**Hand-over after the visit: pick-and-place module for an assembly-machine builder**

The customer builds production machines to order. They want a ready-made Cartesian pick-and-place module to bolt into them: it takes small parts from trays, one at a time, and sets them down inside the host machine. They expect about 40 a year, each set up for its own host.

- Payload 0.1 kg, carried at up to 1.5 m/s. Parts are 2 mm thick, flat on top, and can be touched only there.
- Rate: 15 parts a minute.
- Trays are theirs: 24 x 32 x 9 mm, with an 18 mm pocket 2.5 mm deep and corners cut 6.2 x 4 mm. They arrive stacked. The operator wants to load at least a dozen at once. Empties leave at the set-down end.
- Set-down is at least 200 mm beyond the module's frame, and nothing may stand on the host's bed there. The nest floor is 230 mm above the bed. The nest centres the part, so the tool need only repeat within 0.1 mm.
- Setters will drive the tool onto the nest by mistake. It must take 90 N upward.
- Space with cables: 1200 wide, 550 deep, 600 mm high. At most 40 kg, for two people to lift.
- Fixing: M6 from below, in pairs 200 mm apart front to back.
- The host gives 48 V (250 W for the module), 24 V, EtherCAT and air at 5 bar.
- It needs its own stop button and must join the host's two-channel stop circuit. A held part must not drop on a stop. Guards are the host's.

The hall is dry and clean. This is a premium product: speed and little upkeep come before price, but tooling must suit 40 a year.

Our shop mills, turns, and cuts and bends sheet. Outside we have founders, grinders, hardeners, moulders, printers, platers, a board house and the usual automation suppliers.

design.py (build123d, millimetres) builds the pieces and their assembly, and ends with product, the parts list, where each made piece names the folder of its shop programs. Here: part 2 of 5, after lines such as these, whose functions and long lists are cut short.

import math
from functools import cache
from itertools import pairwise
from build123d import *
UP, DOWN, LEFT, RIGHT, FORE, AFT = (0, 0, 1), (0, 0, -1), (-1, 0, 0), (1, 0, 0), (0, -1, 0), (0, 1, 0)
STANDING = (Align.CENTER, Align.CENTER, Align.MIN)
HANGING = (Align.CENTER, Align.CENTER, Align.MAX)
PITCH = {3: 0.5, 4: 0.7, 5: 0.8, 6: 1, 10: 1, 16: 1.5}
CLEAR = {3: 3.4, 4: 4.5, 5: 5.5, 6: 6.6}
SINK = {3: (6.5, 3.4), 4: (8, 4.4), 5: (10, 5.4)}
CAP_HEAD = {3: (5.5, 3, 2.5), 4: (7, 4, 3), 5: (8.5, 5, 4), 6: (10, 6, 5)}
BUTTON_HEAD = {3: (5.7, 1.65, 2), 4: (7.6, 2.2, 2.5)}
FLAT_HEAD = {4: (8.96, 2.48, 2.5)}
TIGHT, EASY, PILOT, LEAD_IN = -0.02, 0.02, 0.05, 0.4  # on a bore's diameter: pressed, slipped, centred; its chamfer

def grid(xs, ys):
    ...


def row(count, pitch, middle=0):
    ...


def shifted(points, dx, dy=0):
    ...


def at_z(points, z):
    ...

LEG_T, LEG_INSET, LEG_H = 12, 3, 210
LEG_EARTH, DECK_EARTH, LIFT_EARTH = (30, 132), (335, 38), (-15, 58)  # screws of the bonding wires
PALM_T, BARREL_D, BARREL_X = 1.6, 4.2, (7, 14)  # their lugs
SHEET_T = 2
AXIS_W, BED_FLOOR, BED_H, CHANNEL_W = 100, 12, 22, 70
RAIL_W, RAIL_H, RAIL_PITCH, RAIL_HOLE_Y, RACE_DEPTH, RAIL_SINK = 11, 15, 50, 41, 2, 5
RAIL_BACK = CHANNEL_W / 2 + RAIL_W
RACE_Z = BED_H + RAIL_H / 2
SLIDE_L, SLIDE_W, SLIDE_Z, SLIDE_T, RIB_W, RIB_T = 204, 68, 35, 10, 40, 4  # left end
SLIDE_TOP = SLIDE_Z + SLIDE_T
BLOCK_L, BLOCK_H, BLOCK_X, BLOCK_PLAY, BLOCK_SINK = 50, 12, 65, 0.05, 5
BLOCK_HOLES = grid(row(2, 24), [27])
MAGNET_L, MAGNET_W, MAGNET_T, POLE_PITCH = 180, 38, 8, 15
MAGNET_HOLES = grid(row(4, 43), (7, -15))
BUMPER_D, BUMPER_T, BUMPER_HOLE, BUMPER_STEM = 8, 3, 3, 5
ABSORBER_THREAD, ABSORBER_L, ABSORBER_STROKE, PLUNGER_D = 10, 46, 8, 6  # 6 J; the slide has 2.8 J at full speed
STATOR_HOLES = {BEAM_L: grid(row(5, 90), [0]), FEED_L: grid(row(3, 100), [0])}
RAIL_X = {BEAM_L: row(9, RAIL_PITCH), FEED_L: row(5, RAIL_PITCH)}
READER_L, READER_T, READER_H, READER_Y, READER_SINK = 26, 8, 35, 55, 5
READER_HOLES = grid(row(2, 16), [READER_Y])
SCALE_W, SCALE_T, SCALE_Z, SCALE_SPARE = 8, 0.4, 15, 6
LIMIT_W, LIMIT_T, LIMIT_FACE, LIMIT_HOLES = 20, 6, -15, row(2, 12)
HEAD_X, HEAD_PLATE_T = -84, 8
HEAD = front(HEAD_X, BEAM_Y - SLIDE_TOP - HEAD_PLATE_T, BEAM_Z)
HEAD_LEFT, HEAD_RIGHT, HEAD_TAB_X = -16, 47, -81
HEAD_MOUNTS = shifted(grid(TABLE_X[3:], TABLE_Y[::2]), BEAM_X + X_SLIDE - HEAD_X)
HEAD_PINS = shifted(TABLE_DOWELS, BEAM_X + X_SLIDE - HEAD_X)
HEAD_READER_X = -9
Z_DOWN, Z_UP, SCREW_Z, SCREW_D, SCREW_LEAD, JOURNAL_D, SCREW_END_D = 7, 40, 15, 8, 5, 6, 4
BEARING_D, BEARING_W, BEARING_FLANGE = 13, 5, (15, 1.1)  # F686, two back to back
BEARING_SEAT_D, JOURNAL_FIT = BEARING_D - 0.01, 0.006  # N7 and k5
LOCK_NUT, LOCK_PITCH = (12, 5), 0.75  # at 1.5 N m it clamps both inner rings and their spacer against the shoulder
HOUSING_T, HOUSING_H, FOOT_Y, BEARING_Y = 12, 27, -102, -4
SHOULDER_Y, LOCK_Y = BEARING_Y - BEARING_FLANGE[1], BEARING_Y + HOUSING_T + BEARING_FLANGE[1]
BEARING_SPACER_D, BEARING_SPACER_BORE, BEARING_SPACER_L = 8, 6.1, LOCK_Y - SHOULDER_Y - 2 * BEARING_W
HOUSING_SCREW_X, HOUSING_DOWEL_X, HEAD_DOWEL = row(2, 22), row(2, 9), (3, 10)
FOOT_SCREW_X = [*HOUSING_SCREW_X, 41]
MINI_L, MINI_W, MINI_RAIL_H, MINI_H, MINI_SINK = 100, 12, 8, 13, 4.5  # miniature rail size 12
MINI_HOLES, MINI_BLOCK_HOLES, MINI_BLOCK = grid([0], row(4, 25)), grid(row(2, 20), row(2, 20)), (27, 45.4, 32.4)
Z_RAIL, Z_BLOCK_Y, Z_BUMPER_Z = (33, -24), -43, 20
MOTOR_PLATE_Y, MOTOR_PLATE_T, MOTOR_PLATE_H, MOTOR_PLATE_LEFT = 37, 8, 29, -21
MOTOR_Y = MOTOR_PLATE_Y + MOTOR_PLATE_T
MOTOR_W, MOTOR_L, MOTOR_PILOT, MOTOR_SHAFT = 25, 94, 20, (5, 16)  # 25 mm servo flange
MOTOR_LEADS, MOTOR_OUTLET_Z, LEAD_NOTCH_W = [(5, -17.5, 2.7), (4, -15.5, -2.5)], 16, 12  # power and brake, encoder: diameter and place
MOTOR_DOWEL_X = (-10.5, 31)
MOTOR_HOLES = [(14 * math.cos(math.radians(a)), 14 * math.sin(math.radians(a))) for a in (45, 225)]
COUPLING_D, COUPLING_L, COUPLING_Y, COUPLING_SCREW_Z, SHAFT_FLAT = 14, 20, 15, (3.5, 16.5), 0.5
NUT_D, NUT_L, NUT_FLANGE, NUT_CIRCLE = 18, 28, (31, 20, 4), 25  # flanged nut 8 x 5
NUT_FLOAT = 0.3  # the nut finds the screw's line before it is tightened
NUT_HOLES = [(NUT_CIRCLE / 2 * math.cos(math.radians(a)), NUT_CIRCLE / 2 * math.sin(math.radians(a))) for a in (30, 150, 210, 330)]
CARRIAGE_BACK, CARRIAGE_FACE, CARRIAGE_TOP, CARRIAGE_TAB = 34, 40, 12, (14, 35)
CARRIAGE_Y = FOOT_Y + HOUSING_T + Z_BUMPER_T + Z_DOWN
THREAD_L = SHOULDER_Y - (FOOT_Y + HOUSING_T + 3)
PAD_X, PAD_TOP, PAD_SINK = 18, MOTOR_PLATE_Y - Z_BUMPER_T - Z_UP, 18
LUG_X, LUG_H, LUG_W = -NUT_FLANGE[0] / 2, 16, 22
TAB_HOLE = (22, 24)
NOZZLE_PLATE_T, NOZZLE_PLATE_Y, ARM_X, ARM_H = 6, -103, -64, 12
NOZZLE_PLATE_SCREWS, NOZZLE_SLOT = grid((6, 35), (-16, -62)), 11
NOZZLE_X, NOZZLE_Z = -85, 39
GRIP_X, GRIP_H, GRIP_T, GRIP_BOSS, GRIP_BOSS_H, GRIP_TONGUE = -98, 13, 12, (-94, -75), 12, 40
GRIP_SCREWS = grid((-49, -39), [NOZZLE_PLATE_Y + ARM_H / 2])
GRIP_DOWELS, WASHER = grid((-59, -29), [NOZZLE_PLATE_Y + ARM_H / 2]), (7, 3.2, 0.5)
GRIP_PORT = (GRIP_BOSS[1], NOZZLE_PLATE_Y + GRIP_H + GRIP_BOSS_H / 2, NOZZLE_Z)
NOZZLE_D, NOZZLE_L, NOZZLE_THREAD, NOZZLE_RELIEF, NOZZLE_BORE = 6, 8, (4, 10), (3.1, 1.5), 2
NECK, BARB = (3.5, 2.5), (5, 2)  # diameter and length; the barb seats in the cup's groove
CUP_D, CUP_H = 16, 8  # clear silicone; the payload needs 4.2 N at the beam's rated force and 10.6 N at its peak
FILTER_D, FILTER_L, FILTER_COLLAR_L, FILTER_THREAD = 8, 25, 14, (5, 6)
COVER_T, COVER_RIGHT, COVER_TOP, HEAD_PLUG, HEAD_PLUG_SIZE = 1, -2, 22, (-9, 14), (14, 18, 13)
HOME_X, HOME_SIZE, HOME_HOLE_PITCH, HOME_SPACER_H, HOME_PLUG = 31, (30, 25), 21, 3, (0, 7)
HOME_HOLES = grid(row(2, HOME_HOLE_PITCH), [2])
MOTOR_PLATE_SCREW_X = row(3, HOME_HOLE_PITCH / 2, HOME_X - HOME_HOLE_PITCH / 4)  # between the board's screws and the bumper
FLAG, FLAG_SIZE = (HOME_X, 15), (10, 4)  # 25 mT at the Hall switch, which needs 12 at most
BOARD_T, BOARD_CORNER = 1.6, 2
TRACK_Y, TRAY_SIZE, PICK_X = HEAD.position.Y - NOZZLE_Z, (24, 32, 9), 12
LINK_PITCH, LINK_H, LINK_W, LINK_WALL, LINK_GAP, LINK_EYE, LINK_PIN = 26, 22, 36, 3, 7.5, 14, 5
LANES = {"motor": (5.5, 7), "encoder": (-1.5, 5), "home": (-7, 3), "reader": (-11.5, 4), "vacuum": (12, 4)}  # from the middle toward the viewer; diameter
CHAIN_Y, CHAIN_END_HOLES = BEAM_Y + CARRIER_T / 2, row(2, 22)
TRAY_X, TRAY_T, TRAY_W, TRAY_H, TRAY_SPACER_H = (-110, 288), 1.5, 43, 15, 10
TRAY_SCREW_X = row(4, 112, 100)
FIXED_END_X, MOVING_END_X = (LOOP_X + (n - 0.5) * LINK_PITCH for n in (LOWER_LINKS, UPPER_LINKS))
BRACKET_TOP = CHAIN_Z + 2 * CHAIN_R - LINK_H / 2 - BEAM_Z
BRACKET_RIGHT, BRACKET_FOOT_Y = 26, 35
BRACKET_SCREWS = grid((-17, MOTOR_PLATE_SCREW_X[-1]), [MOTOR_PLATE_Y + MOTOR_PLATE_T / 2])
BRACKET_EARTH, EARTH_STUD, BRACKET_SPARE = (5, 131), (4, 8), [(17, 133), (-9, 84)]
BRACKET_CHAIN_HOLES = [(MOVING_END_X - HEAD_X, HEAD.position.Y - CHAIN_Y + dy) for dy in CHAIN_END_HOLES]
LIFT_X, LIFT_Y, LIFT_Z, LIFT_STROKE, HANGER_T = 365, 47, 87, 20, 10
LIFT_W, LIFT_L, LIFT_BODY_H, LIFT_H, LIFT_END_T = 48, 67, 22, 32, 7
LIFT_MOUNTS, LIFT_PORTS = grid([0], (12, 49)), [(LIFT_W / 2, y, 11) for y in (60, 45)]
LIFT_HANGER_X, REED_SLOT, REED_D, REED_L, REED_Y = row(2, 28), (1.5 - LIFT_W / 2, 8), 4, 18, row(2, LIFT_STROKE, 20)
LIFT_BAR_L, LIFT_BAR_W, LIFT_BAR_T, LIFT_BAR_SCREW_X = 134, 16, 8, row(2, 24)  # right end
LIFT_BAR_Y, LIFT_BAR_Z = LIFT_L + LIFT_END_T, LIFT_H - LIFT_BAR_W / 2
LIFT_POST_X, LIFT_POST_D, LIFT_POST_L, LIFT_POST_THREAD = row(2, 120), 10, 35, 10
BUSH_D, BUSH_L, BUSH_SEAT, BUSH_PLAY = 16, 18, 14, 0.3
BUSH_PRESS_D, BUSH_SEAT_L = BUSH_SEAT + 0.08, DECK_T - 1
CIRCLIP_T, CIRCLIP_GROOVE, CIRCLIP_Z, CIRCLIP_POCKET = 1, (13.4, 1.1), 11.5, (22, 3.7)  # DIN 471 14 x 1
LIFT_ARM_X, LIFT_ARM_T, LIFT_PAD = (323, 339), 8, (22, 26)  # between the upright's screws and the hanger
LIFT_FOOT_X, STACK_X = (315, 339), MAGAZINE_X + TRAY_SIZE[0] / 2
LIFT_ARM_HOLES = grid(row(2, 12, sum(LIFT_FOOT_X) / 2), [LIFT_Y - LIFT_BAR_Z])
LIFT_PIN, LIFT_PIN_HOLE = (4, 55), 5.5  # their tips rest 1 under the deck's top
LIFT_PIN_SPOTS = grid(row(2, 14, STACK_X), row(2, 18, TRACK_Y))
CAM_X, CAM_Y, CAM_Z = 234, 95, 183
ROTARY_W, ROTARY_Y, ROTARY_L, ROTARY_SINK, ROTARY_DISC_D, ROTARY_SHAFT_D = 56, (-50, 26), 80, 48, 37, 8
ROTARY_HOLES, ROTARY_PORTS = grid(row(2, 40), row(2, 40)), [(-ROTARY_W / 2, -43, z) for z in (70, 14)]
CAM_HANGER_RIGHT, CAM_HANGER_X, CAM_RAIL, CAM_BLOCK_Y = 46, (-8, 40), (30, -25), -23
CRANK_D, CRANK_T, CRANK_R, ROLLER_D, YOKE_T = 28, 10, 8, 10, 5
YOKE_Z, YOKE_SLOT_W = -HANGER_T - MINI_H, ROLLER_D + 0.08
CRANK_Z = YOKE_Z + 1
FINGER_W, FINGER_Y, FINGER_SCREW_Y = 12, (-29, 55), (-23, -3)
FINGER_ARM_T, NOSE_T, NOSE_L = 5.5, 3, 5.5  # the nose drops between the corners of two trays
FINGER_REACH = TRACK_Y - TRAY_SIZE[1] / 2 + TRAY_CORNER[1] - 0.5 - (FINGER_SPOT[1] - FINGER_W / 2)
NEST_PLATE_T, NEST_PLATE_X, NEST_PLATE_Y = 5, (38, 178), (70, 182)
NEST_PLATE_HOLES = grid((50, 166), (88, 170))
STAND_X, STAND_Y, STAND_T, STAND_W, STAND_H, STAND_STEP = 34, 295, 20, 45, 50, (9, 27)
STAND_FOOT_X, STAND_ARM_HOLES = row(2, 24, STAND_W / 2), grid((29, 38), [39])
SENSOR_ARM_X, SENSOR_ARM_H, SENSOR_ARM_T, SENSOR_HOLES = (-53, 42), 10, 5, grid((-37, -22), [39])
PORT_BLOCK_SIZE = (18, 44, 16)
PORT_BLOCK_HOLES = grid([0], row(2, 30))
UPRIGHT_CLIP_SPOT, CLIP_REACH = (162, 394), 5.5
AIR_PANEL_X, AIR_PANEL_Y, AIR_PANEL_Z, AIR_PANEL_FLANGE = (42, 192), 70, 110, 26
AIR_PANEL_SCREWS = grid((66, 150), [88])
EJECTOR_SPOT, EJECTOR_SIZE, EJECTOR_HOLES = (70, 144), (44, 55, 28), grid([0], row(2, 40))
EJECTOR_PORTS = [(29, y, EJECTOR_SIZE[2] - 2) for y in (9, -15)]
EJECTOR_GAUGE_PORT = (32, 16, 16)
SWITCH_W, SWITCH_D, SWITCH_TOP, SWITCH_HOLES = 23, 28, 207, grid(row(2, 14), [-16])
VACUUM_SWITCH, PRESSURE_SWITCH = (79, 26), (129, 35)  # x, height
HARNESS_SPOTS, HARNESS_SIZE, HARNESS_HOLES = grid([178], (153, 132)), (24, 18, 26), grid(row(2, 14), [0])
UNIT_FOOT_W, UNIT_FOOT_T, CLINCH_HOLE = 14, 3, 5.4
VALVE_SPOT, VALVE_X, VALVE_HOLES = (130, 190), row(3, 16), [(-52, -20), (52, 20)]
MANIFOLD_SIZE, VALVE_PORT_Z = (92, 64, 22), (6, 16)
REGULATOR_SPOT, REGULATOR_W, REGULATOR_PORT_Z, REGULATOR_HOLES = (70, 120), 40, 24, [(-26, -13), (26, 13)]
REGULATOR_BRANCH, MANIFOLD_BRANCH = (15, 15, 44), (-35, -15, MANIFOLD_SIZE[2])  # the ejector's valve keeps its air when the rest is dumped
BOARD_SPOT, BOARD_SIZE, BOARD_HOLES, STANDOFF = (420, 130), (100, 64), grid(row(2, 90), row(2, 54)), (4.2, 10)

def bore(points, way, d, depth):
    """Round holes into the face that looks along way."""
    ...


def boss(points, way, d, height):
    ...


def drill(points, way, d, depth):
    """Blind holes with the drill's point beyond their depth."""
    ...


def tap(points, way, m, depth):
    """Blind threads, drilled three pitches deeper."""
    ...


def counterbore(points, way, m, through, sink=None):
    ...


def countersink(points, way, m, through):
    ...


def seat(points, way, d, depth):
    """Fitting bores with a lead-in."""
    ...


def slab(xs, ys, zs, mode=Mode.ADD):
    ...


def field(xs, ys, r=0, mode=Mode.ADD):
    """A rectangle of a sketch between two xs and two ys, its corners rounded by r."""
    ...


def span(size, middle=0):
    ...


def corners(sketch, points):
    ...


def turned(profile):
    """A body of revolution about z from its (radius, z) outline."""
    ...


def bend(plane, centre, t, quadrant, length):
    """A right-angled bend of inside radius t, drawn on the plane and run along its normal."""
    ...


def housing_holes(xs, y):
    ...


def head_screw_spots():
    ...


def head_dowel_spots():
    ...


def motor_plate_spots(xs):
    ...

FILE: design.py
def make_head_plate():
    """Tab on the slide, with the column for the Z drive beside it."""
    reader = span(READER_L + 2, HEAD_READER_X)
    with BuildPart() as plate:
        with BuildSketch() as outline:
            field((HEAD_TAB_X, HEAD_LEFT), span(SLIDE_W))
            field((HEAD_LEFT, HEAD_RIGHT), (FOOT_Y, MOTOR_Y))
            field(reader, (SLIDE_W / 2, READER_Y + 5))
            fillet(corners(outline, [(HEAD_LEFT, -SLIDE_W / 2), (reader[0], SLIDE_W / 2), (reader[1], MOTOR_Y)]), 4)
        extrude(amount=-HEAD_PLATE_T)
        counterbore(at_z(HEAD_MOUNTS, 0), UP, 4, HEAD_PLATE_T)
        bore(at_z(head_screw_spots() + motor_plate_spots(MOTOR_PLATE_SCREW_X) + shifted(MINI_HOLES, *Z_RAIL) + shifted(READER_HOLES, HEAD_READER_X), 0), UP, 3, HEAD_PLATE_T)
        seat(at_z(head_dowel_spots(), 0), UP, HEAD_DOWEL[0] + TIGHT, HEAD_PLATE_T)
        seat(at_z(motor_plate_spots(MOTOR_DOWEL_X), -HEAD_PLATE_T), DOWN, HEAD_DOWEL[0] + TIGHT, HEAD_PLATE_T)
        seat(at_z(HEAD_PINS, -HEAD_PLATE_T), DOWN, HEAD_DOWEL[0] + EASY, HEAD_DOWEL[1] / 2 + 1)
    return plate.part


def housing(right, screw_x):
    """Block about the ball screw's axis, y toward the head plate."""
    with BuildPart() as block:
        with BuildSketch():
            field((HEAD_LEFT, right), (SCREW_Z - HOUSING_H, SCREW_Z))
        extrude(amount=HOUSING_T)
        bore([(x, SCREW_Z, HOUSING_T / 2) for x in screw_x], AFT, CLEAR[3], HOUSING_H)
    return block.part


def make_bearing_block():
    """One bore for both bearings, whose flanges lie on its two faces; the short screw needs no bearing at its foot."""
    with BuildPart() as block:
        add(housing(-HEAD_LEFT, HOUSING_SCREW_X))
        seat([(0, 0, HOUSING_T)], UP, BEARING_SEAT_D, HOUSING_T)
        seat([(0, 0, 0)], DOWN, BEARING_SEAT_D, HOUSING_T)
        seat([(x, SCREW_Z, HOUSING_T / 2) for x in HOUSING_DOWEL_X], AFT, HEAD_DOWEL[0] + EASY, HEAD_DOWEL[1] / 2 + 1.5)
    return block.part


def make_bearing_spacer(stock=0):
    """Between the inner rings, so that press and lock nut don't load the balls. It is ground to suit its block and pair, for no end play."""
    with BuildPart() as spacer:
        with BuildSketch(Plane.XY.offset(-stock)):
            Circle(BEARING_SPACER_D / 2)
            Circle(BEARING_SPACER_BORE / 2, mode=Mode.SUBTRACT)
        extrude(amount=BEARING_SPACER_L + 2 * stock)
    return spacer.part


def make_foot_block():
    with BuildPart() as block:
        add(housing(HEAD_RIGHT, FOOT_SCREW_X))
        bore([(Z_RAIL[0], SCREW_Z - Z_BUMPER_Z, HOUSING_T)], UP, BUMPER_HOLE, HOUSING_T)
    return block.part


def make_motor_plate():
    """Top of the head, about the ball screw's axis: seat of the motor, the home board and the chain bracket."""
    t = MOTOR_PLATE_T
    with BuildPart() as plate:
        with BuildSketch():
            field((MOTOR_PLATE_LEFT, HEAD_RIGHT), (SCREW_Z - MOTOR_PLATE_H, SCREW_Z))
            field((MOTOR_PLATE_LEFT - LEAD_NOTCH_W, -MOTOR_W / 2), span(LEAD_NOTCH_W), 3.5, Mode.SUBTRACT)  # the motor's leads lie in it
        extrude(amount=t)
        seat([(0, 0, t)], UP, MOTOR_PILOT + PILOT, t)
        bore(at_z(MOTOR_HOLES, t), UP, CLEAR[3], t)
        bore([(HOME_X, SCREW_Z - Z_BUMPER_Z, t)], UP, BUMPER_HOLE, t)
        bore(at_z(home_screw_spots(), t), UP, 3, t)
        bore([(x, SCREW_Z, t / 2) for x in MOTOR_PLATE_SCREW_X], AFT, CLEAR[3], MOTOR_PLATE_H)
        seat([(x, SCREW_Z, t / 2) for x in MOTOR_DOWEL_X], AFT, HEAD_DOWEL[0] + EASY, HEAD_DOWEL[1] / 2 + 1)
        bore([(BRACKET_SCREWS[0][0], SCREW_Z - MOTOR_PLATE_H, t / 2)], FORE, 3, MOTOR_PLATE_H - SCREW_Z)
    return plate.part


def home_screw_spots():
    return shifted(HOME_HOLES, HOME_X, 0.5)


def make_z_carriage():
    """Face plate with a pad for the rail's block and a lug for the ball nut."""
    lug_top = CARRIAGE_Y + LUG_H
    with BuildPart() as carriage:
        with BuildSketch(Plane.XY.offset(CARRIAGE_BACK)) as face:
            field((0, HEAD_RIGHT), (CARRIAGE_Y, CARRIAGE_TOP))
            field((CARRIAGE_TAB[0], HEAD_RIGHT), (CARRIAGE_TOP, CARRIAGE_TAB[1]))
            fillet(corners(face, [(CARRIAGE_TAB[0], CARRIAGE_TOP)]), 6)
        extrude(amount=CARRIAGE_FACE - CARRIAGE_BACK)
        with BuildSketch(Plane.XY.offset(MINI_H)) as pad:
            field((PAD_X, HEAD_RIGHT), (CARRIAGE_Y, PAD_TOP))
            field((0, PAD_X), (CARRIAGE_Y, lug_top))
            fillet(corners(pad, [(PAD_X, lug_top)]), 6)
        extrude(amount=CARRIAGE_BACK - MINI_H)
        slab((LUG_X, -LUG_X), (CARRIAGE_Y, lug_top), span(LUG_W, SCREW_Z))
        seat([(0, CARRIAGE_Y, SCREW_Z)], FORE, NUT_D + NUT_FLOAT, LUG_H)
        tap([(x, CARRIAGE_Y, SCREW_Z + z) for x, z in NUT_HOLES], FORE, 3, 7)
        counterbore(at_z(shifted(MINI_BLOCK_HOLES, Z_RAIL[0], Z_BLOCK_Y), CARRIAGE_FACE), UP, 3, CARRIAGE_FACE - MINI_H, PAD_SINK)
        tap(at_z(NOZZLE_PLATE_SCREWS, CARRIAGE_FACE), UP, 4, 8)
        bore(at_z([TAB_HOLE], CARRIAGE_FACE), UP, 4, CARRIAGE_FACE - CARRIAGE_BACK)
        bore(at_z(housing_holes(HOUSING_SCREW_X[1:], BEARING_Y), CARRIAGE_FACE), UP, SINK[3][0], CARRIAGE_FACE - CARRIAGE_BACK)  # for the key
        bore(at_z([FLAG], CARRIAGE_BACK), DOWN, FLAG_SIZE[0] + 0.1, FLAG_SIZE[1])
    return carriage.part


def make_nozzle_plate():
    """L-shaped plate, set for height by four slots."""
    arm_top = NOZZLE_PLATE_Y + ARM_H
    with BuildPart() as plate:
        with BuildSketch() as outline:
            field((0, HEAD_RIGHT), (NOZZLE_PLATE_Y, CARRIAGE_TOP))
            field((ARM_X, 0), (NOZZLE_PLATE_Y, arm_top))
            fillet(corners(outline, [(0, CARRIAGE_TOP), (0, arm_top)]), 6)
            with Locations(*shifted(NOZZLE_PLATE_SCREWS, 0, -NOZZLE_SLOT / 2)):
                SlotCenterToCenter(NOZZLE_SLOT, CLEAR[4], rotation=90, mode=Mode.SUBTRACT)
        extrude(amount=NOZZLE_PLATE_T)
        bore(at_z(GRIP_SCREWS, NOZZLE_PLATE_T), UP, 3, NOZZLE_PLATE_T)
        seat(at_z(GRIP_DOWELS, 0), DOWN, HEAD_DOWEL[0] + TIGHT, NOZZLE_PLATE_T)
    return plate.part


def make_nozzle_holder():
    """Block that turns the vacuum from the side port down into the nozzle; two dowels in its tongue take the nozzle's load."""
    low, high = span(GRIP_T, NOZZLE_Z)
    top = NOZZLE_PLATE_Y + GRIP_H
    with BuildPart() as holder:
        with BuildSketch(Plane.XY.offset(low)) as outline:
            field((GRIP_X, ARM_X + GRIP_TONGUE), (NOZZLE_PLATE_Y, top))
            field(GRIP_BOSS, (top, top + GRIP_BOSS_H))
            fillet(corners(outline, grid(GRIP_BOSS, [top])), 1.75)
        extrude(amount=GRIP_T)
        slab((ARM_X - 0.2, ARM_X + GRIP_TONGUE), (NOZZLE_PLATE_Y, top), (CARRIAGE_FACE, high), Mode.SUBTRACT)
        bore(at_z(GRIP_SCREWS, CARRIAGE_FACE), UP, CLEAR[3], GRIP_T)
        seat(at_z(GRIP_DOWELS, CARRIAGE_FACE), UP, HEAD_DOWEL[0] + EASY, GRIP_T)
        tap([(NOZZLE_X, NOZZLE_PLATE_Y, NOZZLE_Z)], FORE, NOZZLE_THREAD[0], NOZZLE_THREAD[1] + 2)
        drill([(NOZZLE_X, NOZZLE_PLATE_Y, NOZZLE_Z)], FORE, NOZZLE_THREAD[0] - PITCH[4], GRIP_PORT[1] - NOZZLE_PLATE_Y + 3)
        bore([GRIP_PORT], RIGHT, FILTER_THREAD[0], FILTER_THREAD[1] + 1.5)
        drill([GRIP_PORT], RIGHT, FILTER_THREAD[0] - PITCH[5], GRIP_PORT[0] - NOZZLE_X + 3)
    return holder.part


def make_nozzle():
    """Hollow stem; its thread points up, the cup snaps over the barb below."""
    (m, thread), (waist, relief) = NOZZLE_THREAD, NOZZLE_RELIEF
    r, step, tip = NOZZLE_BORE / 2, -NOZZLE_L - NECK[1], -NOZZLE_L - NECK[1] - BARB[1]
    return turned([(r, tip), (NECK[0] / 2, tip), (BARB[0] / 2, step - 0.5), (BARB[0] / 2, step), (NECK[0] / 2, step), (NECK[0] / 2, -NOZZLE_L),
                   (NOZZLE_D / 2, -NOZZLE_L), (NOZZLE_D / 2, 0), (waist / 2, 0), (waist / 2, relief), (m / 2, relief), (m / 2, thread - 0.5), (m / 2 - 0.5, thread), (r, thread)])


def make_head_cover():
    """Angle of thin sheet over the ball screw; z = 0 is the inside of its front flange."""
    t, ys = COVER_T, (FOOT_Y, COVER_TOP)
    with BuildPart() as cover:
        slab((HEAD_LEFT, COVER_RIGHT), ys, (0, t))
        bend(Plane.XZ.offset(-COVER_TOP), (HEAD_LEFT, -t), t, (-1, 1), COVER_TOP - FOOT_Y)
        slab((HEAD_LEFT - 2 * t, HEAD_LEFT - t), ys, (1 - HOUSING_H, -t))
        bore(at_z([*cover_screw_spots(), plug_screw_spot()], t), UP, CLEAR[3], t)
    return cover.part


def cover_screw_spots():
    return [p for p in head_screw_spots() if p[0] < 0]


def plug_screw_spot():
    return HEAD_PLUG[0], HEAD_PLUG[1] + 4


def make_chain_bracket():
    """Arched web on the motor plate, with a flange that reaches back to the chain's moving end."""
    t, top, left, foot = SHEET_T, BRACKET_TOP, MOTOR_PLATE_LEFT, BRACKET_FOOT_Y
    end_x, end_z = span(LINK_PITCH + 6, BRACKET_CHAIN_HOLES[0][0]), span(LINK_W + 2, HEAD.position.Y - CHAIN_Y - MOTOR_PLATE_H)
    arch = [(11, 76), (26, 64)]
    with BuildPart() as bracket:
        with BuildSketch() as web:
            Polygon((left, foot), (11, foot), *arch, (31, foot), (46, foot), (32, 94), (BRACKET_RIGHT, 100), (BRACKET_RIGHT, top - 2 * t), (left, top - 2 * t), align=None)
            fillet(corners(web, arch), 4)
        extrude(amount=t)
        bend(Plane.YZ.offset(left), (top - 2 * t, -t), t, (1, 1), BRACKET_RIGHT - left)
        with BuildSketch(Plane.XZ.offset(-top)):
            Polygon((left, -t), (left, -18), (end_x[0], end_z[1]), (end_x[0], end_z[0]), (end_x[1], end_z[0]), (end_x[1], end_z[1] + 8), (BRACKET_RIGHT, -18), (BRACKET_RIGHT, -t), align=None)
        extrude(amount=t)
        bore(at_z(BRACKET_SCREWS + BRACKET_SPARE, t), UP, CLEAR[3], t)
        bore(at_z([BRACKET_EARTH], t), UP, EARTH_STUD[0], t)
        bore([(x, top, z - MOTOR_PLATE_H) for x, z in BRACKET_CHAIN_HOLES], AFT, CLEAR[3], t)
    return bracket.part


def make_chain_tray():
    t, half = TRAY_T, TRAY_W / 2
    with BuildPart() as tray:
        slab(TRAY_X, span(TRAY_W - 4 * t), (0, t))
        for s in (1, -1):
            bend(Plane.YZ.offset(TRAY_X[0]), (s * (half - 2 * t), 2 * t), t, (s, -1), TRAY_X[1] - TRAY_X[0])
            slab(TRAY_X, span(t, s * (half - t / 2)), (2 * t, TRAY_H))
        bore(at_z(grid(TRAY_SCREW_X, [0]) + grid([FIXED_END_X], CHAIN_END_HOLES), t), UP, CLEAR[3], t)
    return tray.part


def circuit_board(size, holes):
    with BuildPart() as board:
        with BuildSketch():
            RectangleRounded(*size, BOARD_CORNER)
        extrude(amount=BOARD_T)
        bore(at_z(holes, BOARD_T), UP, 3.2, BOARD_T)
    return board.part


def make_home_board():
    return circuit_board(HOME_SIZE, HOME_HOLES)


def make_stop_board():
    return circuit_board(BOARD_SIZE, BOARD_HOLES)


# ---------------------------------------------------------------- Tray lift and tray stop
def make_lift_hanger():
    top = LEG_H - LIFT_Z
    with BuildPart() as hanger:
        with BuildSketch():
            field(span(LIFT_W), (0, top))
        extrude(amount=-HANGER_T)
        bore(at_z(LIFT_MOUNTS, 0), UP, CLEAR[4], HANGER_T)
        tap([(x, top, -HANGER_T / 2) for x in LIFT_HANGER_X], AFT, 5, 12)
    return hanger.part


def make_lift_bar():
    with BuildPart() as bar:
        with BuildSketch():
            RectangleRounded(LIFT_BAR_L, LIFT_BAR_W, 2)
        extrude(amount=LIFT_BAR_T)
        counterbore(at_z(grid(LIFT_BAR_SCREW_X, [0]), LIFT_BAR_T), UP, 4, LIFT_BAR_T)
        bore(at_z(grid(LIFT_POST_X, [0]), LIFT_BAR_T), UP, CLEAR[4], LIFT_BAR_T)
        bore([(x - LIFT_X, 0, LIFT_BAR_T) for x, _ in LIFT_ARM_HOLES], UP, 4, LIFT_BAR_T)
    return bar.part


def make_lift_arm():
    """Reaches back under the magazine. Its four pins raise the stack off the pusher, and set it down when that has gone back."""
    foot_y, pad_y = span(LIFT_BAR_W, LIFT_Y - LIFT_BAR_Z), span(LIFT_PAD[1], TRACK_Y)
    with BuildPart() as arm:
        with BuildSketch() as outline:
            field(LIFT_FOOT_X, foot_y)
            field(LIFT_ARM_X, (foot_y[1], pad_y[0]))
            field(span(LIFT_PAD[0], STACK_X), pad_y)
            fillet(corners(outline, [(LIFT_ARM_X[0], foot_y[1]), (LIFT_ARM_X[1], pad_y[0])]), 5.5)
        extrude(amount=LIFT_ARM_T)
        counterbore(at_z(LIFT_ARM_HOLES, LIFT_ARM_T), UP, 4, LIFT_ARM_T)
        seat(at_z(LIFT_PIN_SPOTS, LIFT_ARM_T), UP, LIFT_PIN[0] + TIGHT, LIFT_ARM_T)
    return arm.part


@cache
def make_lift_post():
    """Guides the lift bar in a bush; it stays under the deck's top."""
    r = LIFT_POST_D / 2
    with BuildPart() as post:
        add(turned([(0, 0), (r - 0.5, 0), (r, 0.5), (r, LIFT_POST_L - 1), (r - 1, LIFT_POST_L), (0, LIFT_POST_L)]))
        tap([(0, 0, 0)], DOWN, 4, LIFT_POST_THREAD)
    return post.part


@cache
def make_post_bush():
    """Pressed into the deck from below, up to its shoulder at z = 0, and kept there by a circlip."""
    r, seat, top = (LIFT_POST_D + BUSH_PLAY) / 2, BUSH_PRESS_D / 2, BUSH_SEAT_L
    floor, low, high = CIRCLIP_GROOVE[0] / 2, CIRCLIP_Z, CIRCLIP_Z + CIRCLIP_GROOVE[1]
    return turned([(r, -BUSH_L), (BUSH_D / 2, -BUSH_L), (BUSH_D / 2, 0), (seat, 0), (seat, low), (floor, low), (floor, high), (seat, high), (seat, top - 0.5), (seat - 0.5, top), (r, top)])


def make_cam_hanger():
    top = LEG_H - CAM_Z
    with BuildPart() as hanger:
        with BuildSketch():
            field((-ROTARY_W / 2, CAM_HANGER_RIGHT), (CAM_RAIL[1] - MINI_L / 2, top))
        extrude(amount=-HANGER_T)
        bore([(0, 0, 0)], UP, 12, HANGER_T)
        bore(at_z(ROTARY_HOLES, 0), UP, 4, HANGER_T)
        bore(at_z(shifted(MINI_HOLES, *CAM_RAIL), 0), UP, 3, HANGER_T)
        tap([(x, top, -HANGER_T / 2) for x in CAM_HANGER_X], AFT, 5, 12)
    return hanger.part


def make_crank():
    """Disc on the actuator's shaft, with a set screw on the flat and the roller's thread opposite."""
    with BuildPart() as crank:
        Cylinder(CRANK_D / 2, CRANK_T, align=STANDING)
        seat([(0, 0, CRANK_T)], UP, ROTARY_SHAFT_D, CRANK_T)
        bore([(0, -CRANK_R, CRANK_T)], UP, 3, CRANK_T)
        bore([(0, CRANK_D / 2, CRANK_T / 2)], AFT, 4, CRANK_D / 2)
    return crank.part


def make_yoke(stock=0):
    """Plate on the rail's block; the crank's roller runs in its hardened slot, whose flanks keep some stock until they are ground."""
    block_x, block_y = span(MINI_BLOCK[0] + 3, CAM_RAIL[0]), span(MINI_BLOCK[0] + 3, CAM_BLOCK_Y)
    arm_y = span(ROLLER_D + 14, -CRANK_R)
    with BuildPart() as yoke:
        with BuildSketch() as outline:
            field(block_x, (block_y[0], arm_y[1]))
            field((-CRANK_R - ROLLER_D - 3, block_x[0]), arm_y)
            fillet(outline.vertices(), 4)
            with Locations((-CRANK_R / 2, -CRANK_R)):
                SlotCenterToCenter(CRANK_R + 2 + 2 * stock, YOKE_SLOT_W - 2 * stock, mode=Mode.SUBTRACT)
        extrude(amount=-YOKE_T)
        bore(at_z(shifted(MINI_BLOCK_HOLES, CAM_RAIL[0], CAM_BLOCK_Y), 0), UP, CLEAR[3], YOKE_T)
        bore(at_z(grid([CAM_RAIL[0]], FINGER_SCREW_Y), 0), UP, 3, YOKE_T)
    return yoke.part


def make_stop_finger():
    """Hook that reaches back over the front guide. Down, its nose stands between two trays and holds the row; up, it clears them by 9."""
    arm_y, nose_z = FINGER_Y[1] - FINGER_ARM_T, NOSE_T - FINGER_REACH
    with BuildPart() as finger:
        with BuildSketch(Plane.ZY) as outline:
            field((-FINGER_W, 0), FINGER_Y)
            field((-FINGER_REACH, 0), (arm_y, FINGER_Y[1]))
            field((-FINGER_REACH, nose_z), (arm_y - NOSE_L, arm_y))
            fillet(corners(outline, [(-FINGER_W, arm_y), (nose_z, arm_y)]), 2.1)
            chamfer(corners(outline, grid((-FINGER_REACH, 0), [FINGER_Y[1]])), 1.5)
        extrude(amount=FINGER_W / 2, both=True)
        bore(at_z(grid([0], FINGER_SCREW_Y), 0), UP, CLEAR[3], FINGER_W)
    return finger.part


# ---------------------------------------------------------------- Small pieces on and under the deck
def make_nest_plate():
    """Wear plate in front of the tray track."""
    with BuildPart() as plate:
        with BuildSketch():
            field(NEST_PLATE_X, NEST_PLATE_Y, 3)
        extrude(amount=NEST_PLATE_T)
        countersink(at_z(NEST_PLATE_HOLES, NEST_PLATE_T), UP, 4, NEST_PLATE_T)
    return plate.part


def make_sensor_stand():
    with BuildPart() as stand:
        with BuildSketch() as outline:
            field((0, STAND_W), (0, STAND_STEP[1]))
            field((STAND_STEP[0], STAND_W), (STAND_STEP[1], STAND_H))
            fillet(corners(outline, [STAND_STEP]), 4)
        extrude(amount=STAND_T)
        tap(at_z(STAND_ARM_HOLES, STAND_T), UP, 3, 7)
        tap([(x, 0, STAND_T / 2) for x in STAND_FOOT_X], FORE, 4, 12)
    return stand.part


def make_sensor_arm():
    with BuildPart() as arm:
        with BuildSketch():
            field(SENSOR_ARM_X, span(SENSOR_ARM_H, SENSOR_HOLES[0][1]), 2)
        extrude(amount=SENSOR_ARM_T)
        bore(at_z(STAND_ARM_HOLES + SENSOR_HOLES, SENSOR_ARM_T), UP, CLEAR[3], SENSOR_ARM_T)
    return arm.part


def make_port_block():
    """Leads the vacuum line through the deck: a fitting screws into each end of its bore."""
    w, length, h = PORT_BLOCK_SIZE
    with BuildPart() as block:
        Box(w, length, h, align=STANDING)
        bore([(0, 0, h)], UP, 5, h)
        counterbore(at_z(PORT_BLOCK_HOLES, h), UP, 4, h)
    return block.part


def air_panel_holes():
    switches = [p for x, _ in (VACUUM_SWITCH, PRESSURE_SWITCH) for p in shifted(SWITCH_HOLES, x, SWITCH_TOP)]
    return shifted(EJECTOR_HOLES, *EJECTOR_SPOT) + switches + [p for spot in HARNESS_SPOTS for p in shifted(HARNESS_HOLES, *spot)]


def make_air_panel():
    """Angle under the deck for the ejector, the switches and the harness connectors; z = 0 is its back."""
    t = SHEET_T
    with BuildPart() as panel:
        slab(AIR_PANEL_X, (AIR_PANEL_Z, LEG_H - 2 * t), (0, t))
        bend(Plane.YZ.offset(AIR_PANEL_X[0]), (LEG_H - 2 * t, -t), t, (1, 1), AIR_PANEL_X[1] - AIR_PANEL_X[0])
        slab(AIR_PANEL_X, (LEG_H - t, LEG_H), (-AIR_PANEL_FLANGE, -t))
        bore(at_z(air_panel_holes(), t), UP, CLEAR[3], t)
        bore([(x, LEG_H, AIR_PANEL_Y + t - y) for x, y in AIR_PANEL_SCREWS], AFT, CLEAR[4], t)
    return panel.part

# ---------------------------------------------------------------- Bought: fasteners
@cache
def make_screw(kind, m, length):
    """ISO 4762, 7380, 10642 or 4026; the origin is where the head bears, or the top of a flush screw."""
    r, c = m / 2, 0.12 * m
    tip = [(0, -length), (r - c, -length), (r, c - length)]
    if kind == "Cap screw":
        d, h, key = CAP_HEAD[m]
        head, top = [(r, 0), (d / 2, 0), (d / 2, 0.9 * h), (0.45 * d, h)], h
    elif kind == "Button screw":
        d, h, key = BUTTON_HEAD[m]
        head, top = [(r, 0), (d / 2, 0), (d / 2, 0.15 * h), (0.45 * d, 0.45 * h), (0.29 * d, h)], h
    elif kind == "Countersunk screw":
        d, h, key = FLAT_HEAD[m]
        head, top = [(r, -h), (d / 2, 0)], 0
    else:
        head, top, h, key = [(r, 0)], 0, 0.8 * m, m / 2
    with BuildPart() as screw:
        add(turned([*tip, *head, (0, top)]))
        with BuildSketch(Plane.XY.offset(top)):
            RegularPolygon(key / 2, 6, major_radius=False)
        extrude(amount=-0.55 * h, mode=Mode.SUBTRACT)
    return screw.part


@cache
def make_dowel(d, length):
    r, c = d / 2, d / 10
    return turned([(0, 0), (r - c, 0), (r, c), (r, length - c), (r - c, length), (0, length)])


@cache
def make_diamond_pin(d, length):
    """Its upper half is relieved on both sides along x, the line to its round mate, so that the pitch may be out."""
    with BuildPart() as pin:
        add(make_dowel(d, length))
        with BuildSketch(Plane.XY.offset(length / 2)):
            Circle(d)
            Polygon((0.4 * d, 0), (0.1 * d, 0.55 * d), (-0.1 * d, 0.55 * d), (-0.4 * d, 0), (-0.1 * d, -0.55 * d), (0.1 * d, -0.55 * d), align=None, mode=Mode.SUBTRACT)
        extrude(amount=length / 2, mode=Mode.SUBTRACT)
    return pin.part


@cache
def make_sleeve(outside, inside, length):
    return turned([(inside / 2, 0), (outside / 2, 0), (outside / 2, length), (inside / 2, length)])


@cache
def make_nut(m, flats, height):
    with BuildPart() as nut:
        with BuildSketch():
            RegularPolygon(flats / 2, 6, major_radius=False)
            Circle(m / 2, mode=Mode.SUBTRACT)
        extrude(amount=height)
    return nut.part


@cache
def make_clinch_nut():
    return turned([(2, -0.9), (CLINCH_HOLE / 2, -0.9), (CLINCH_HOLE / 2, 0), (3.95, 0), (3.95, 2), (2, 2)])


@cache
def make_circlip():
    inner, lug, back, gap, wide = CIRCLIP_GROOVE[0] / 2, 3.5, 2.1, 3.3, 3.4
    across = (gap + wide) / 2
    with BuildPart() as ring:
        with BuildSketch():
            with Locations((0, 0.2 * back)):
                Circle(inner + 0.8 * back)
            with Locations(*grid((-across, across), [-0.6 * inner])):
                Rectangle(wide, inner + lug, align=(Align.CENTER, Align.MAX))
            Circle(inner + lug, mode=Mode.INTERSECT)
            Circle(inner, mode=Mode.SUBTRACT)
            Rectangle(gap, inner + 2 * lug, align=(Align.CENTER, Align.MAX), mode=Mode.SUBTRACT)
            with Locations(*grid((-across, across), [-7.8])):
                Circle(0.85, mode=Mode.SUBTRACT)  # for the pliers
        extrude(amount=CIRCLIP_T)
    return ring.part


@cache
def make_ring_terminal():
    """Crimp lug M4; the wire leaves along +x."""
    with BuildPart() as lug:
        with BuildSketch():
            Circle(4)
            field((0, BARREL_X[0]), span(BARREL_D))
            Circle(2.15, mode=Mode.SUBTRACT)
        extrude(amount=PALM_T)
        boss([(BARREL_X[0] - 1, 0, BARREL_D / 2 + 0.05)], RIGHT, BARREL_D, BARREL_X[1] - BARREL_X[0] + 1)
        bore([(BARREL_X[1], 0, BARREL_D / 2 + 0.05)], RIGHT, 2.6, BARREL_X[1] - BARREL_X[0])
    return lug.part


def feet(holes):
    """Lugs by which a unit is screwed to the floor sheet from above."""
    for x, y in holes:
        slab(span(UNIT_FOOT_W, x), span(UNIT_FOOT_W, y), (0, UNIT_FOOT_T))
    bore(at_z(holes, UNIT_FOOT_T), UP, CLEAR[4], UNIT_FOOT_T)


@cache
def make_bumper(d, height):
    r, stem = d / 2, BUMPER_HOLE / 2
    return turned([(0, -BUMPER_STEM), (stem - 0.4, -BUMPER_STEM), (stem, 0.6 - BUMPER_STEM), (stem, 0), (r, 0), (r, height - 1), (r - 1, height), (0, height)])


@cache
def make_absorber():
    """Threaded body; z = 0 is the face that ends the stroke."""
    r, rod = ABSORBER_THREAD / 2, PLUNGER_D / 2 + 0.05
    with BuildPart() as body:
        add(turned([(rod, 0), (r - 0.6, 0), (r, -0.6), (r, 4 - ABSORBER_L), (r - 1, 4 - ABSORBER_L), (r - 1, -ABSORBER_L), (0, -ABSORBER_L), (0, -2 * ABSORBER_STROKE), (rod, -2 * ABSORBER_STROKE)]))
        slab(span(1), span(2 * r), (-ABSORBER_L, 1.5 - ABSORBER_L), Mode.SUBTRACT)  # slot for the driver
    return body.part


@cache
def make_plunger():
    r, out = PLUNGER_D / 2, ABSORBER_STROKE
    return turned([(0, -out), (r, -out), (r, out - 0.5), (r - 0.5, out), (0, out)])


@cache
def make_clip(d):
    """P-clip; its screw is at the origin, and the cable runs along y."""
    reach = d / 2 + CLIP_REACH
    with BuildPart() as clip:
        with BuildSketch(Plane.XZ):
            field((-4, reach), (0, 2))
            with Locations((reach, d / 2 + 1)):
                Circle(d / 2 + 1)
                Circle(d / 2, mode=Mode.SUBTRACT)
        extrude(amount=4, both=True)
        bore([(0, 0, 2)], UP, CLEAR[3], 2)
    return clip.part


# ---------------------------------------------------------------- Bought: linear axes
def race(y, play=0):
    """The V of a raceway, its mouth at y."""
    return [(y - 1, RACE_Z - RACE_DEPTH - 1 + play), (y + RACE_DEPTH - play, RACE_Z), (y - 1, RACE_Z + RACE_DEPTH + 1 - play)]


@cache
def make_guide_rail(length):
    with BuildPart() as rail:
        with BuildSketch(Plane.YZ) as section:
            field((CHANNEL_W / 2, RAIL_BACK), (BED_H, BED_H + RAIL_H))
            chamfer(section.vertices(), 0.3)
            Polygon(*race(CHANNEL_W / 2), align=None, mode=Mode.SUBTRACT)
        extrude(amount=length / 2, both=True)
        counterbore(at_z(grid(RAIL_X[length], [RAIL_HOLE_Y]), BED_H + RAIL_H), UP, 4, RAIL_H, RAIL_SINK)
    return rail.part


@cache
def make_ball_block():
    with BuildPart() as block:
        with BuildSketch(Plane.YZ):
            field((RIB_W / 2, CHANNEL_W / 2 - 0.5), (SLIDE_Z - BLOCK_H, SLIDE_Z))
            Polygon(*race(CHANNEL_W / 2, BLOCK_PLAY), align=None)
        extrude(amount=BLOCK_L / 2, both=True)
        counterbore(at_z(BLOCK_HOLES, SLIDE_Z - BLOCK_H), DOWN, 3, BLOCK_H, BLOCK_SINK)
    return block.part


def make_stator(length):
    """Potted windings; the cables leave at the +x end."""
    with BuildPart() as stator:
        slab(span(length - 0.4), span(CHANNEL_W - 1), (BED_FLOOR, BED_H))
        bore(at_z(STATOR_HOLES[length], BED_FLOOR), DOWN, 4, 7.5)
    return stator.part


@cache
def make_magnet_plate():
    top = SLIDE_Z - RIB_T
    with BuildPart() as plate:
        slab(span(MAGNET_L), span(MAGNET_W), (top - MAGNET_T + 1, top))
        with Locations((0, 0, top - MAGNET_T)), GridLocations(POLE_PITCH, 1, MAGNET_L // POLE_PITCH, 1):
            Box(POLE_PITCH - 2, MAGNET_W - 2, 1, align=STANDING)
        bore(at_z(MAGNET_HOLES, top), UP, 3, 6.5)
    return plate.part


@cache
def make_read_head():
    with BuildPart() as head:
        slab(span(READER_L), span(READER_T, READER_Y), (SLIDE_TOP - READER_H, SLIDE_TOP))
        counterbore(at_z(READER_HOLES, SLIDE_TOP - READER_H), DOWN, 3, READER_H, READER_SINK)
    return head.part


def make_scale(stroke):
    with BuildPart() as tape:
        slab((-SCALE_SPARE, stroke + 2), (AXIS_W / 2, AXIS_W / 2 + SCALE_T), span(SCALE_W, SCALE_Z))
    return tape.part


@cache
def make_limit_switch():
    with BuildPart() as switch:
        slab(span(LIMIT_W), (LIMIT_FACE, 6), (0, LIMIT_T))
        bore(at_z(grid(LIMIT_HOLES, [0]), LIMIT_T), UP, CLEAR[3], LIMIT_T)
    return switch.part


@cache
def make_chain_link(floor=0):
    """Two cheeks with eyes behind and pins ahead, and two crossbars; an end link has a tapped floor on the side given, and a strain relief."""
    half, inner, middle = LINK_PITCH / 2, LINK_W / 2 - LINK_WALL, LINK_W / 2 - LINK_WALL / 2
    with BuildPart() as link:
        for z, eye, recess in ((inner, half, -half), (middle, -half, half)):
            with BuildSketch(Plane.XY.offset(z)):
                Rectangle(LINK_PITCH - LINK_GAP, LINK_H)
                with Locations((eye, 0)):
                    Circle(LINK_EYE / 2)
                with Locations((recess, 0)):
                    Circle(LINK_EYE / 2 + 0.3, mode=Mode.SUBTRACT)
            extrude(amount=LINK_WALL / 2)
        bore([(-half, 0, LINK_W / 2)], UP, LINK_PIN + 0.2, LINK_WALL)
        bore([(-half, 0, middle + 0.1)], UP, LINK_EYE + 0.6, LINK_WALL)
        boss([(half, 0, middle)], UP, LINK_PIN, LINK_WALL / 2)
        mirror(about=Plane.XY)
        for y in (1 - LINK_H / 2, LINK_H / 2 - 3):
            slab(span(half), span(2, y), span(2 * inner))
        if floor:
            slab(span(LINK_PITCH - LINK_GAP), span(4, floor * (LINK_H / 2 - 2)), span(2 * inner))
            bore(chain_end_spots(floor), (0, floor, 0), 3, 4)
            slab((2.5, 6), span(LINK_H - 6), span(2 * inner))
            for lane, d in LANES.values():
                bore([(6, 0, lane)], RIGHT, d, 3.5)
    return link.part


def chain_end_spots(floor):
    return [(0, floor * LINK_H / 2, z) for z in CHAIN_END_HOLES]


# ---------------------------------------------------------------- Bought: head
def mini_section(play):
    w, h = MINI_W / 2 + play, MINI_RAIL_H + play
    half = [(w, -play), (w, 3.6), (w - 1, 4.6), (w - 1, 5.4), (w, 6.4), (w, h)]
    return half + [(-x, z) for x, z in reversed(half)]


@cache
def make_mini_rail():
    with BuildPart() as rail:
        with BuildSketch(Plane.XZ):
            Polygon(*mini_section(0), align=None)
        extrude(amount=MINI_L / 2, both=True)
        bore(at_z(MINI_HOLES, MINI_RAIL_H), UP, 3.5, MINI_RAIL_H)
        bore(at_z(MINI_HOLES, MINI_RAIL_H), UP, 6, MINI_SINK)
    return rail.part


@cache
def make_mini_block():
    w, length, steel = MINI_BLOCK
    with BuildPart() as block:
        slab(span(w), span(steel), (3, MINI_H))
        slab(span(w - 1), span(length), (3, MINI_H - 0.5))
        with BuildSketch(Plane.XZ):
            Polygon(*mini_section(0.1), align=None)
        extrude(amount=length / 2, both=True, mode=Mode.SUBTRACT)
        bore(at_z(MINI_BLOCK_HOLES, MINI_H), UP, 3, 3.5)
    return block.part


def make_ball_screw():
    """z = 0 is the shoulder under the bearings."""
    r, j, m, e = SCREW_D / 2, (JOURNAL_D + JOURNAL_FIT) / 2, JOURNAL_D / 2, SCREW_END_D / 2
    journal, neck = LOCK_Y - 1.5 - SHOULDER_Y, COUPLING_Y - 0.5 - SHOULDER_Y
    with BuildPart() as screw:
        add(turned([(0, -THREAD_L), (r - 0.6, -THREAD_L), (r, 0.6 - THREAD_L), (r, 0), (j, 0), (j, journal), (m, journal),
                    (m, neck - 0.4), (m - 0.4, neck), (e, neck), (e, neck + 8.6), (e - 0.4, neck + 9), (0, neck + 9)]))
        slab(span(SCREW_D), (-r, SHAFT_FLAT - e), (neck + 1, neck + 9), Mode.SUBTRACT)
    return screw.part


def make_lock_nut():
    """Its nose bears on the inner ring only."""
    (d, h), m = LOCK_NUT, JOURNAL_D / 2
    with BuildPart() as nut:
        add(turned([(m, 0), (m + 1, 0), (m + 1, 0.8), (d / 2, 0.8), (d / 2, h), (m, h)]))
        Box(d, d - 2, h, align=STANDING, mode=Mode.INTERSECT)
    return nut.part


def make_ball_nut():
    """z = 0 is the flange's seat."""
    d, flats, t = NUT_FLANGE
    with BuildPart() as nut:
        with BuildSketch():
            Circle(d / 2)
            Rectangle(d, flats, mode=Mode.INTERSECT)
        extrude(amount=-t)
        Cylinder(NUT_D / 2, NUT_L - t, align=STANDING)
        bore([(0, 0, NUT_L - t)], UP, SCREW_D, NUT_L)
        bore(at_z(NUT_HOLES, 0), UP, CLEAR[3], t)
    return nut.part


@cache
def make_outer_ring():
    """z = 0 is the face with the flange."""
    r, w, (flange, t) = BEARING_D / 2, BEARING_W, BEARING_FLANGE
    return turned([(4.2, 0.3), (5.5, 0.3), (5.5, 0), (flange / 2, 0), (flange / 2, t), (r, t), (r, w), (5.5, w), (5.5, w - 0.3), (4.2, w - 0.3)])


def make_coupling():
    r = COUPLING_D / 2
    folds = [p for z in (7.5, 9.5, 11.5) for p in ((r, z), (r - 1.5, z), (r - 1.5, z + 1), (r, z + 1))]
    with BuildPart() as coupling:
        add(turned([(SCREW_END_D / 2, 0), (r, 0), *folds, (r, COUPLING_L), (MOTOR_SHAFT[0] / 2, COUPLING_L), (MOTOR_SHAFT[0] / 2, COUPLING_L / 2), (SCREW_END_D / 2, COUPLING_L / 2)]))
        bore([(0, -r, z) for z in COUPLING_SCREW_Z], FORE, 3, r)
    return coupling.part


def make_z_motor():
    """Servo with brake and encoder; z = 0 is its flange."""
    with BuildPart() as motor:
        with BuildSketch() as section:
            Rectangle(MOTOR_W, MOTOR_W)
            chamfer(section.vertices(), 1)
        extrude(amount=MOTOR_L - 20)
        Cylinder(MOTOR_W / 2 - 0.5, MOTOR_L, align=STANDING)
        Cylinder(MOTOR_PILOT / 2, 2.5, align=HANGING)
        slab((MOTOR_PLATE_LEFT, 0), span(LEAD_NOTCH_W), (MOTOR_OUTLET_Z, MOTOR_OUTLET_Z + 12))  # lead outlet
        bore([(0, 0, -2.5)], DOWN, MOTOR_SHAFT[0] + 0.1, 8)
        bore([(0, 0, 5)], DOWN, 16.1, 45)
        bore(at_z(MOTOR_HOLES, 0), DOWN, 3, 7)
    return motor.part


def make_z_rotor():
    d, length = MOTOR_SHAFT
    with BuildPart() as rotor:
        add(turned([(0, -length), (d / 2 - 0.4, -length), (d / 2, 0.4 - length), (d / 2, 5.1), (8, 5.1), (8, 49.9), (0, 49.9)]))
        slab(span(d), (-d, SHAFT_FLAT - d / 2), (-length, -6), Mode.SUBTRACT)
    return rotor.part


def make_cup():
    """Its collar seals on the nozzle's neck, and the barb lies in the groove under it."""
    neck, groove, outside, floor = NECK[0] / 2 - 0.1, BARB[0] / 2, BARB[0] / 2 + 1.5, -NECK[1] - BARB[1]
    return turned([(neck, 0), (outside, 0), (outside, floor - 0.5), (CUP_D / 2, 0.4 - CUP_H), (CUP_D / 2, -CUP_H), (3, 1.8 - CUP_H), (1, 1.8 - CUP_H), (1, floor),
                   (groove, floor), (groove, -NECK[1]), (neck, -NECK[1])])


def make_nozzle_filter():
    r, (m, thread) = FILTER_D / 2, FILTER_THREAD
    return turned([(1.2, -thread), (m / 2, -thread), (m / 2, 0), (r, 0), (r, 4), (r - 1, 5), (r - 1, FILTER_L + 4), (2.1, FILTER_L + 4), (2.1, 8), (1.2, 8)])


def make_filter_collar():
    r = FILTER_D / 2
    return turned([(r - 1, 0), (r, 0), (r, FILTER_COLLAR_L - 1), (r - 1, FILTER_COLLAR_L), (2.1, FILTER_COLLAR_L), (2.1, 4), (r - 1, 4)])


def make_head_plug():
    with BuildPart() as plug:
        Box(*HEAD_PLUG_SIZE, align=(Align.CENTER, Align.MIN, Align.MIN))
        bore([(0, plug_screw_spot()[1] - HEAD_PLUG[1], 0)], DOWN, 3, 6)
    return plug.part


# ---------------------------------------------------------------- Bought: air
@cache
def make_fitting(m=5, tube=4):
    """Straight push-in fitting; its thread points to -z."""
    r = tube / 2 + 2
    with BuildPart() as fitting:
        add(turned([(1.25, -4), (m / 2, -4), (m / 2, 0), (r, 0), (r, tube + 8), (r - 1, tube + 8), (r - 1, tube + 9), (r, tube + 9), (r, tube + 10), (tube / 2 + 0.1, tube + 10), (tube / 2 + 0.1, 2), (1.25, 2)]))
        with BuildSketch():
            RegularPolygon(max(r, m / 2 + 1.5) + 0.2, 6, major_radius=False)
            Circle(r - 0.5, mode=Mode.SUBTRACT)
        extrude(amount=4)
    return fitting.part


@cache
def make_elbow():
    """Banjo fitting; the tube leaves along +x."""
    with BuildPart() as elbow:
        add(turned([(0, -4), (2.5, -4), (2.5, 0), (4.5, 0), (4.5, 12), (0, 12)]))
        boss([(0, 0, 7)], RIGHT, 8, 12)
        bore([(12, 0, 7)], RIGHT, 4.2, 7)
    return elbow.part


@cache
def make_flow_control():
    """The same with a needle screw on top."""
    with BuildPart() as valve:
        add(make_elbow())
        add(turned([(0, 12), (2, 12), (2, 14), (3, 14), (3, 17), (0, 17)]))
    return valve.part


def make_blanking_plug():
    return turned([(0, -9), (2.1, -9), (2.1, 0), (3, 0), (3, 7), (0, 7)])


def make_lift_body():
    """Twin-bore body of the slide table, with its stroke adjuster and shock absorber."""
    with BuildPart() as body:
        slab(span(LIFT_W), (0, LIFT_L), (0, LIFT_BODY_H))
        with BuildSketch(Plane.XZ):
            Polygon(*lift_guide(0), align=None)
        extrude(amount=-LIFT_L)
        slab((LIFT_W / 2, LIFT_W / 2 + 12), (18, 36), (12, LIFT_BODY_H + 6))
        slab((LIFT_W / 2 - 1, LIFT_W / 2 + 14), (6, 14), (8, LIFT_BODY_H - 2))
        slab(span(18), (-6, 0), (6, LIFT_BODY_H))
        boss([(19, 0, 16)], FORE, 7, 14)
        bore([(REED_SLOT[0], LIFT_L, REED_SLOT[1])], AFT, REED_D, LIFT_L)
        bore([(x, LIFT_L, 11) for x in LIFT_BAR_SCREW_X], AFT, 6.1, 50)
        bore(at_z(LIFT_MOUNTS, 0), DOWN, 4, 12)
        bore(LIFT_PORTS, RIGHT, 5, 5)
    return body.part


def lift_guide(play):
    return [(-8 - play, LIFT_BODY_H), (8 + play, LIFT_BODY_H), (10 + play, LIFT_BODY_H + 4 + play), (-10 - play, LIFT_BODY_H + 4 + play)]


def make_lift_table():
    with BuildPart() as table:
        slab(span(LIFT_W - 0.6), (0, LIFT_L), (LIFT_BODY_H + 0.3, LIFT_H))
        with BuildSketch(Plane.XZ):
            Polygon(*lift_guide(0.1), align=None)
        extrude(amount=-LIFT_L, mode=Mode.SUBTRACT)
        slab(span(LIFT_W - 0.6), (LIFT_L, LIFT_BAR_Y), (2, LIFT_H))
        boss([(x, LIFT_L, 11) for x in LIFT_BAR_SCREW_X], FORE, 6, 48)
        bore(at_z(grid(row(3, 15), (26, 58)) + grid(row(2, 30), (17, 45)), LIFT_H), UP, 3.2, 5)
        bore(at_z([LIFT_EARTH], LIFT_H), UP, 4, 8)
        bore(at_z(LIFT_MOUNTS, LIFT_H), UP, 7, 7)
        bore([(x, LIFT_BAR_Y, LIFT_BAR_Z) for x in LIFT_BAR_SCREW_X], AFT, 4, 9)
    return table.part


def make_rotary_body():
    with BuildPart() as body:
        with BuildSketch() as section:
            field(span(ROTARY_W), ROTARY_Y)
            chamfer(section.vertices(), 1.5)
            with Locations((0, ROTARY_Y[0] + 10)):
                Circle(13)
        extrude(amount=ROTARY_L)
        bore([(0, 0, ROTARY_L)], UP, ROTARY_DISC_D + 5, 4)
        bore([(0, 0, ROTARY_L)], UP, 10.1, ROTARY_L)
        counterbore(at_z(ROTARY_HOLES, ROTARY_L), UP, 4, ROTARY_L, ROTARY_SINK)
        slab(span(36), span(5, -41), (ROTARY_L - 1, ROTARY_L), Mode.SUBTRACT)  # recess for the type plate
        bore(ROTARY_PORTS, LEFT, 5, 5)
    return body.part


def make_rotary_shaft():
    r, s, end, face = ROTARY_DISC_D / 2, ROTARY_SHAFT_D / 2 - 0.02, CRANK_Z, ROTARY_L + 3
    with BuildPart() as shaft:
        add(turned([(0, end), (s - 0.4, end), (s, end + 0.4), (s, CRANK_Z + CRANK_T), (5, CRANK_Z + CRANK_T), (5, ROTARY_L - 3.9), (r, ROTARY_L - 3.9), (r, face - 1),
                    (r - 1, face), (13, face), (12, face - 1.5), (2.5, face - 1.5), (2.5, face - 6), (0, face - 6)]))
        slab(span(10), (ROTARY_SHAFT_D / 2 - SHAFT_FLAT, 5), (end, end + CRANK_T - 1), Mode.SUBTRACT)
    return shaft.part


def make_roller():
    """Stud-type track roller; z = 0 is its seat."""
    with BuildPart() as roller:
        add(turned([(0, -7), (1.5, -7), (1.5, 0), (3, 0), (3, 1), (ROLLER_D / 2, 1), (ROLLER_D / 2, 6), (0, 6)]))
        with BuildSketch(Plane.XY.offset(6)):
            RegularPolygon(1, 6, major_radius=False)
        extrude(amount=-2, mode=Mode.SUBTRACT)
    return roller.part


def make_ejector():
    w, h, d = EJECTOR_SIZE
    with BuildPart() as ejector:
        with BuildSketch():
            RectangleRounded(w, h, 2)
        extrude(amount=d)
        slab((0, w / 2 + 13), (-22, 16), (0, EJECTOR_PORTS[0][2]))
        slab(span(w), span(1, 17), (d - 1, d), Mode.SUBTRACT)  # seam of the filter cap
        for y in (-h / 2, h / 2 - 8):
            slab(span(5, -3), (y, y + 8), (d - 6, d), Mode.SUBTRACT)
        bore(EJECTOR_PORTS, UP, 5, 5)
        bore([EJECTOR_GAUGE_PORT], AFT, 4.2, 8)
        bore(at_z(EJECTOR_HOLES, 0), DOWN, 3, 8)
    return ejector.part


def make_air_switch(height):
    with BuildPart() as switch:
        slab(span(SWITCH_W), (-height, 0), (0, SWITCH_D))
        chamfer(switch.faces().sort_by(Axis.Z)[-1].edges(), 1)
        bore(at_z(SWITCH_HOLES, 0), DOWN, 3, 8)
        bore([(SWITCH_W / 2, 7 - height, 16)], RIGHT, 4.2, 8)
    return switch.part


def make_valve_manifold():
    w, d, h = MANIFOLD_SIZE
    with BuildPart() as manifold:
        Box(w, d, h, align=STANDING)
        feet(VALVE_HOLES)
        bore([(x, -d / 2, z) for x in VALVE_X for z in VALVE_PORT_Z], FORE, 4.2, 10)
        bore([(-w / 2, 0, h - 6)], LEFT, 6.2, 12)
        bore([(w / 2, 0, h - 6)], RIGHT, 4.2, 12)
        bore([MANIFOLD_BRANCH], UP, 4.2, 10)
    return manifold.part


@cache
def make_valve():
    with BuildPart() as valve:
        slab(span(15), (-30, 16), (0, 24))
        slab(span(14), (16, 44), (0, 30))  # coil
        boss([(0, -18, 24)], UP, 5, 2)  # manual override
    return valve.part


def make_regulator():
    with BuildPart() as regulator:
        Box(REGULATOR_W, REGULATOR_W, 44, align=STANDING)
        boss([(0, 0, 44)], UP, 28, 34)
        boss([(0, -REGULATOR_W / 2, REGULATOR_PORT_Z)], FORE, 26, 12)  # gauge
        slab(span(22), (REGULATOR_W / 2, REGULATOR_W / 2 + 16), (12, 40))  # coil of the dump valve
        bore([REGULATOR_BRANCH], UP, 4.2, 10)
        feet(REGULATOR_HOLES)
        for way in (LEFT, RIGHT):
            bore([(REGULATOR_W / 2 * way[0], 0, REGULATOR_PORT_Z)], way, 6.2, 10)
    return regulator.part
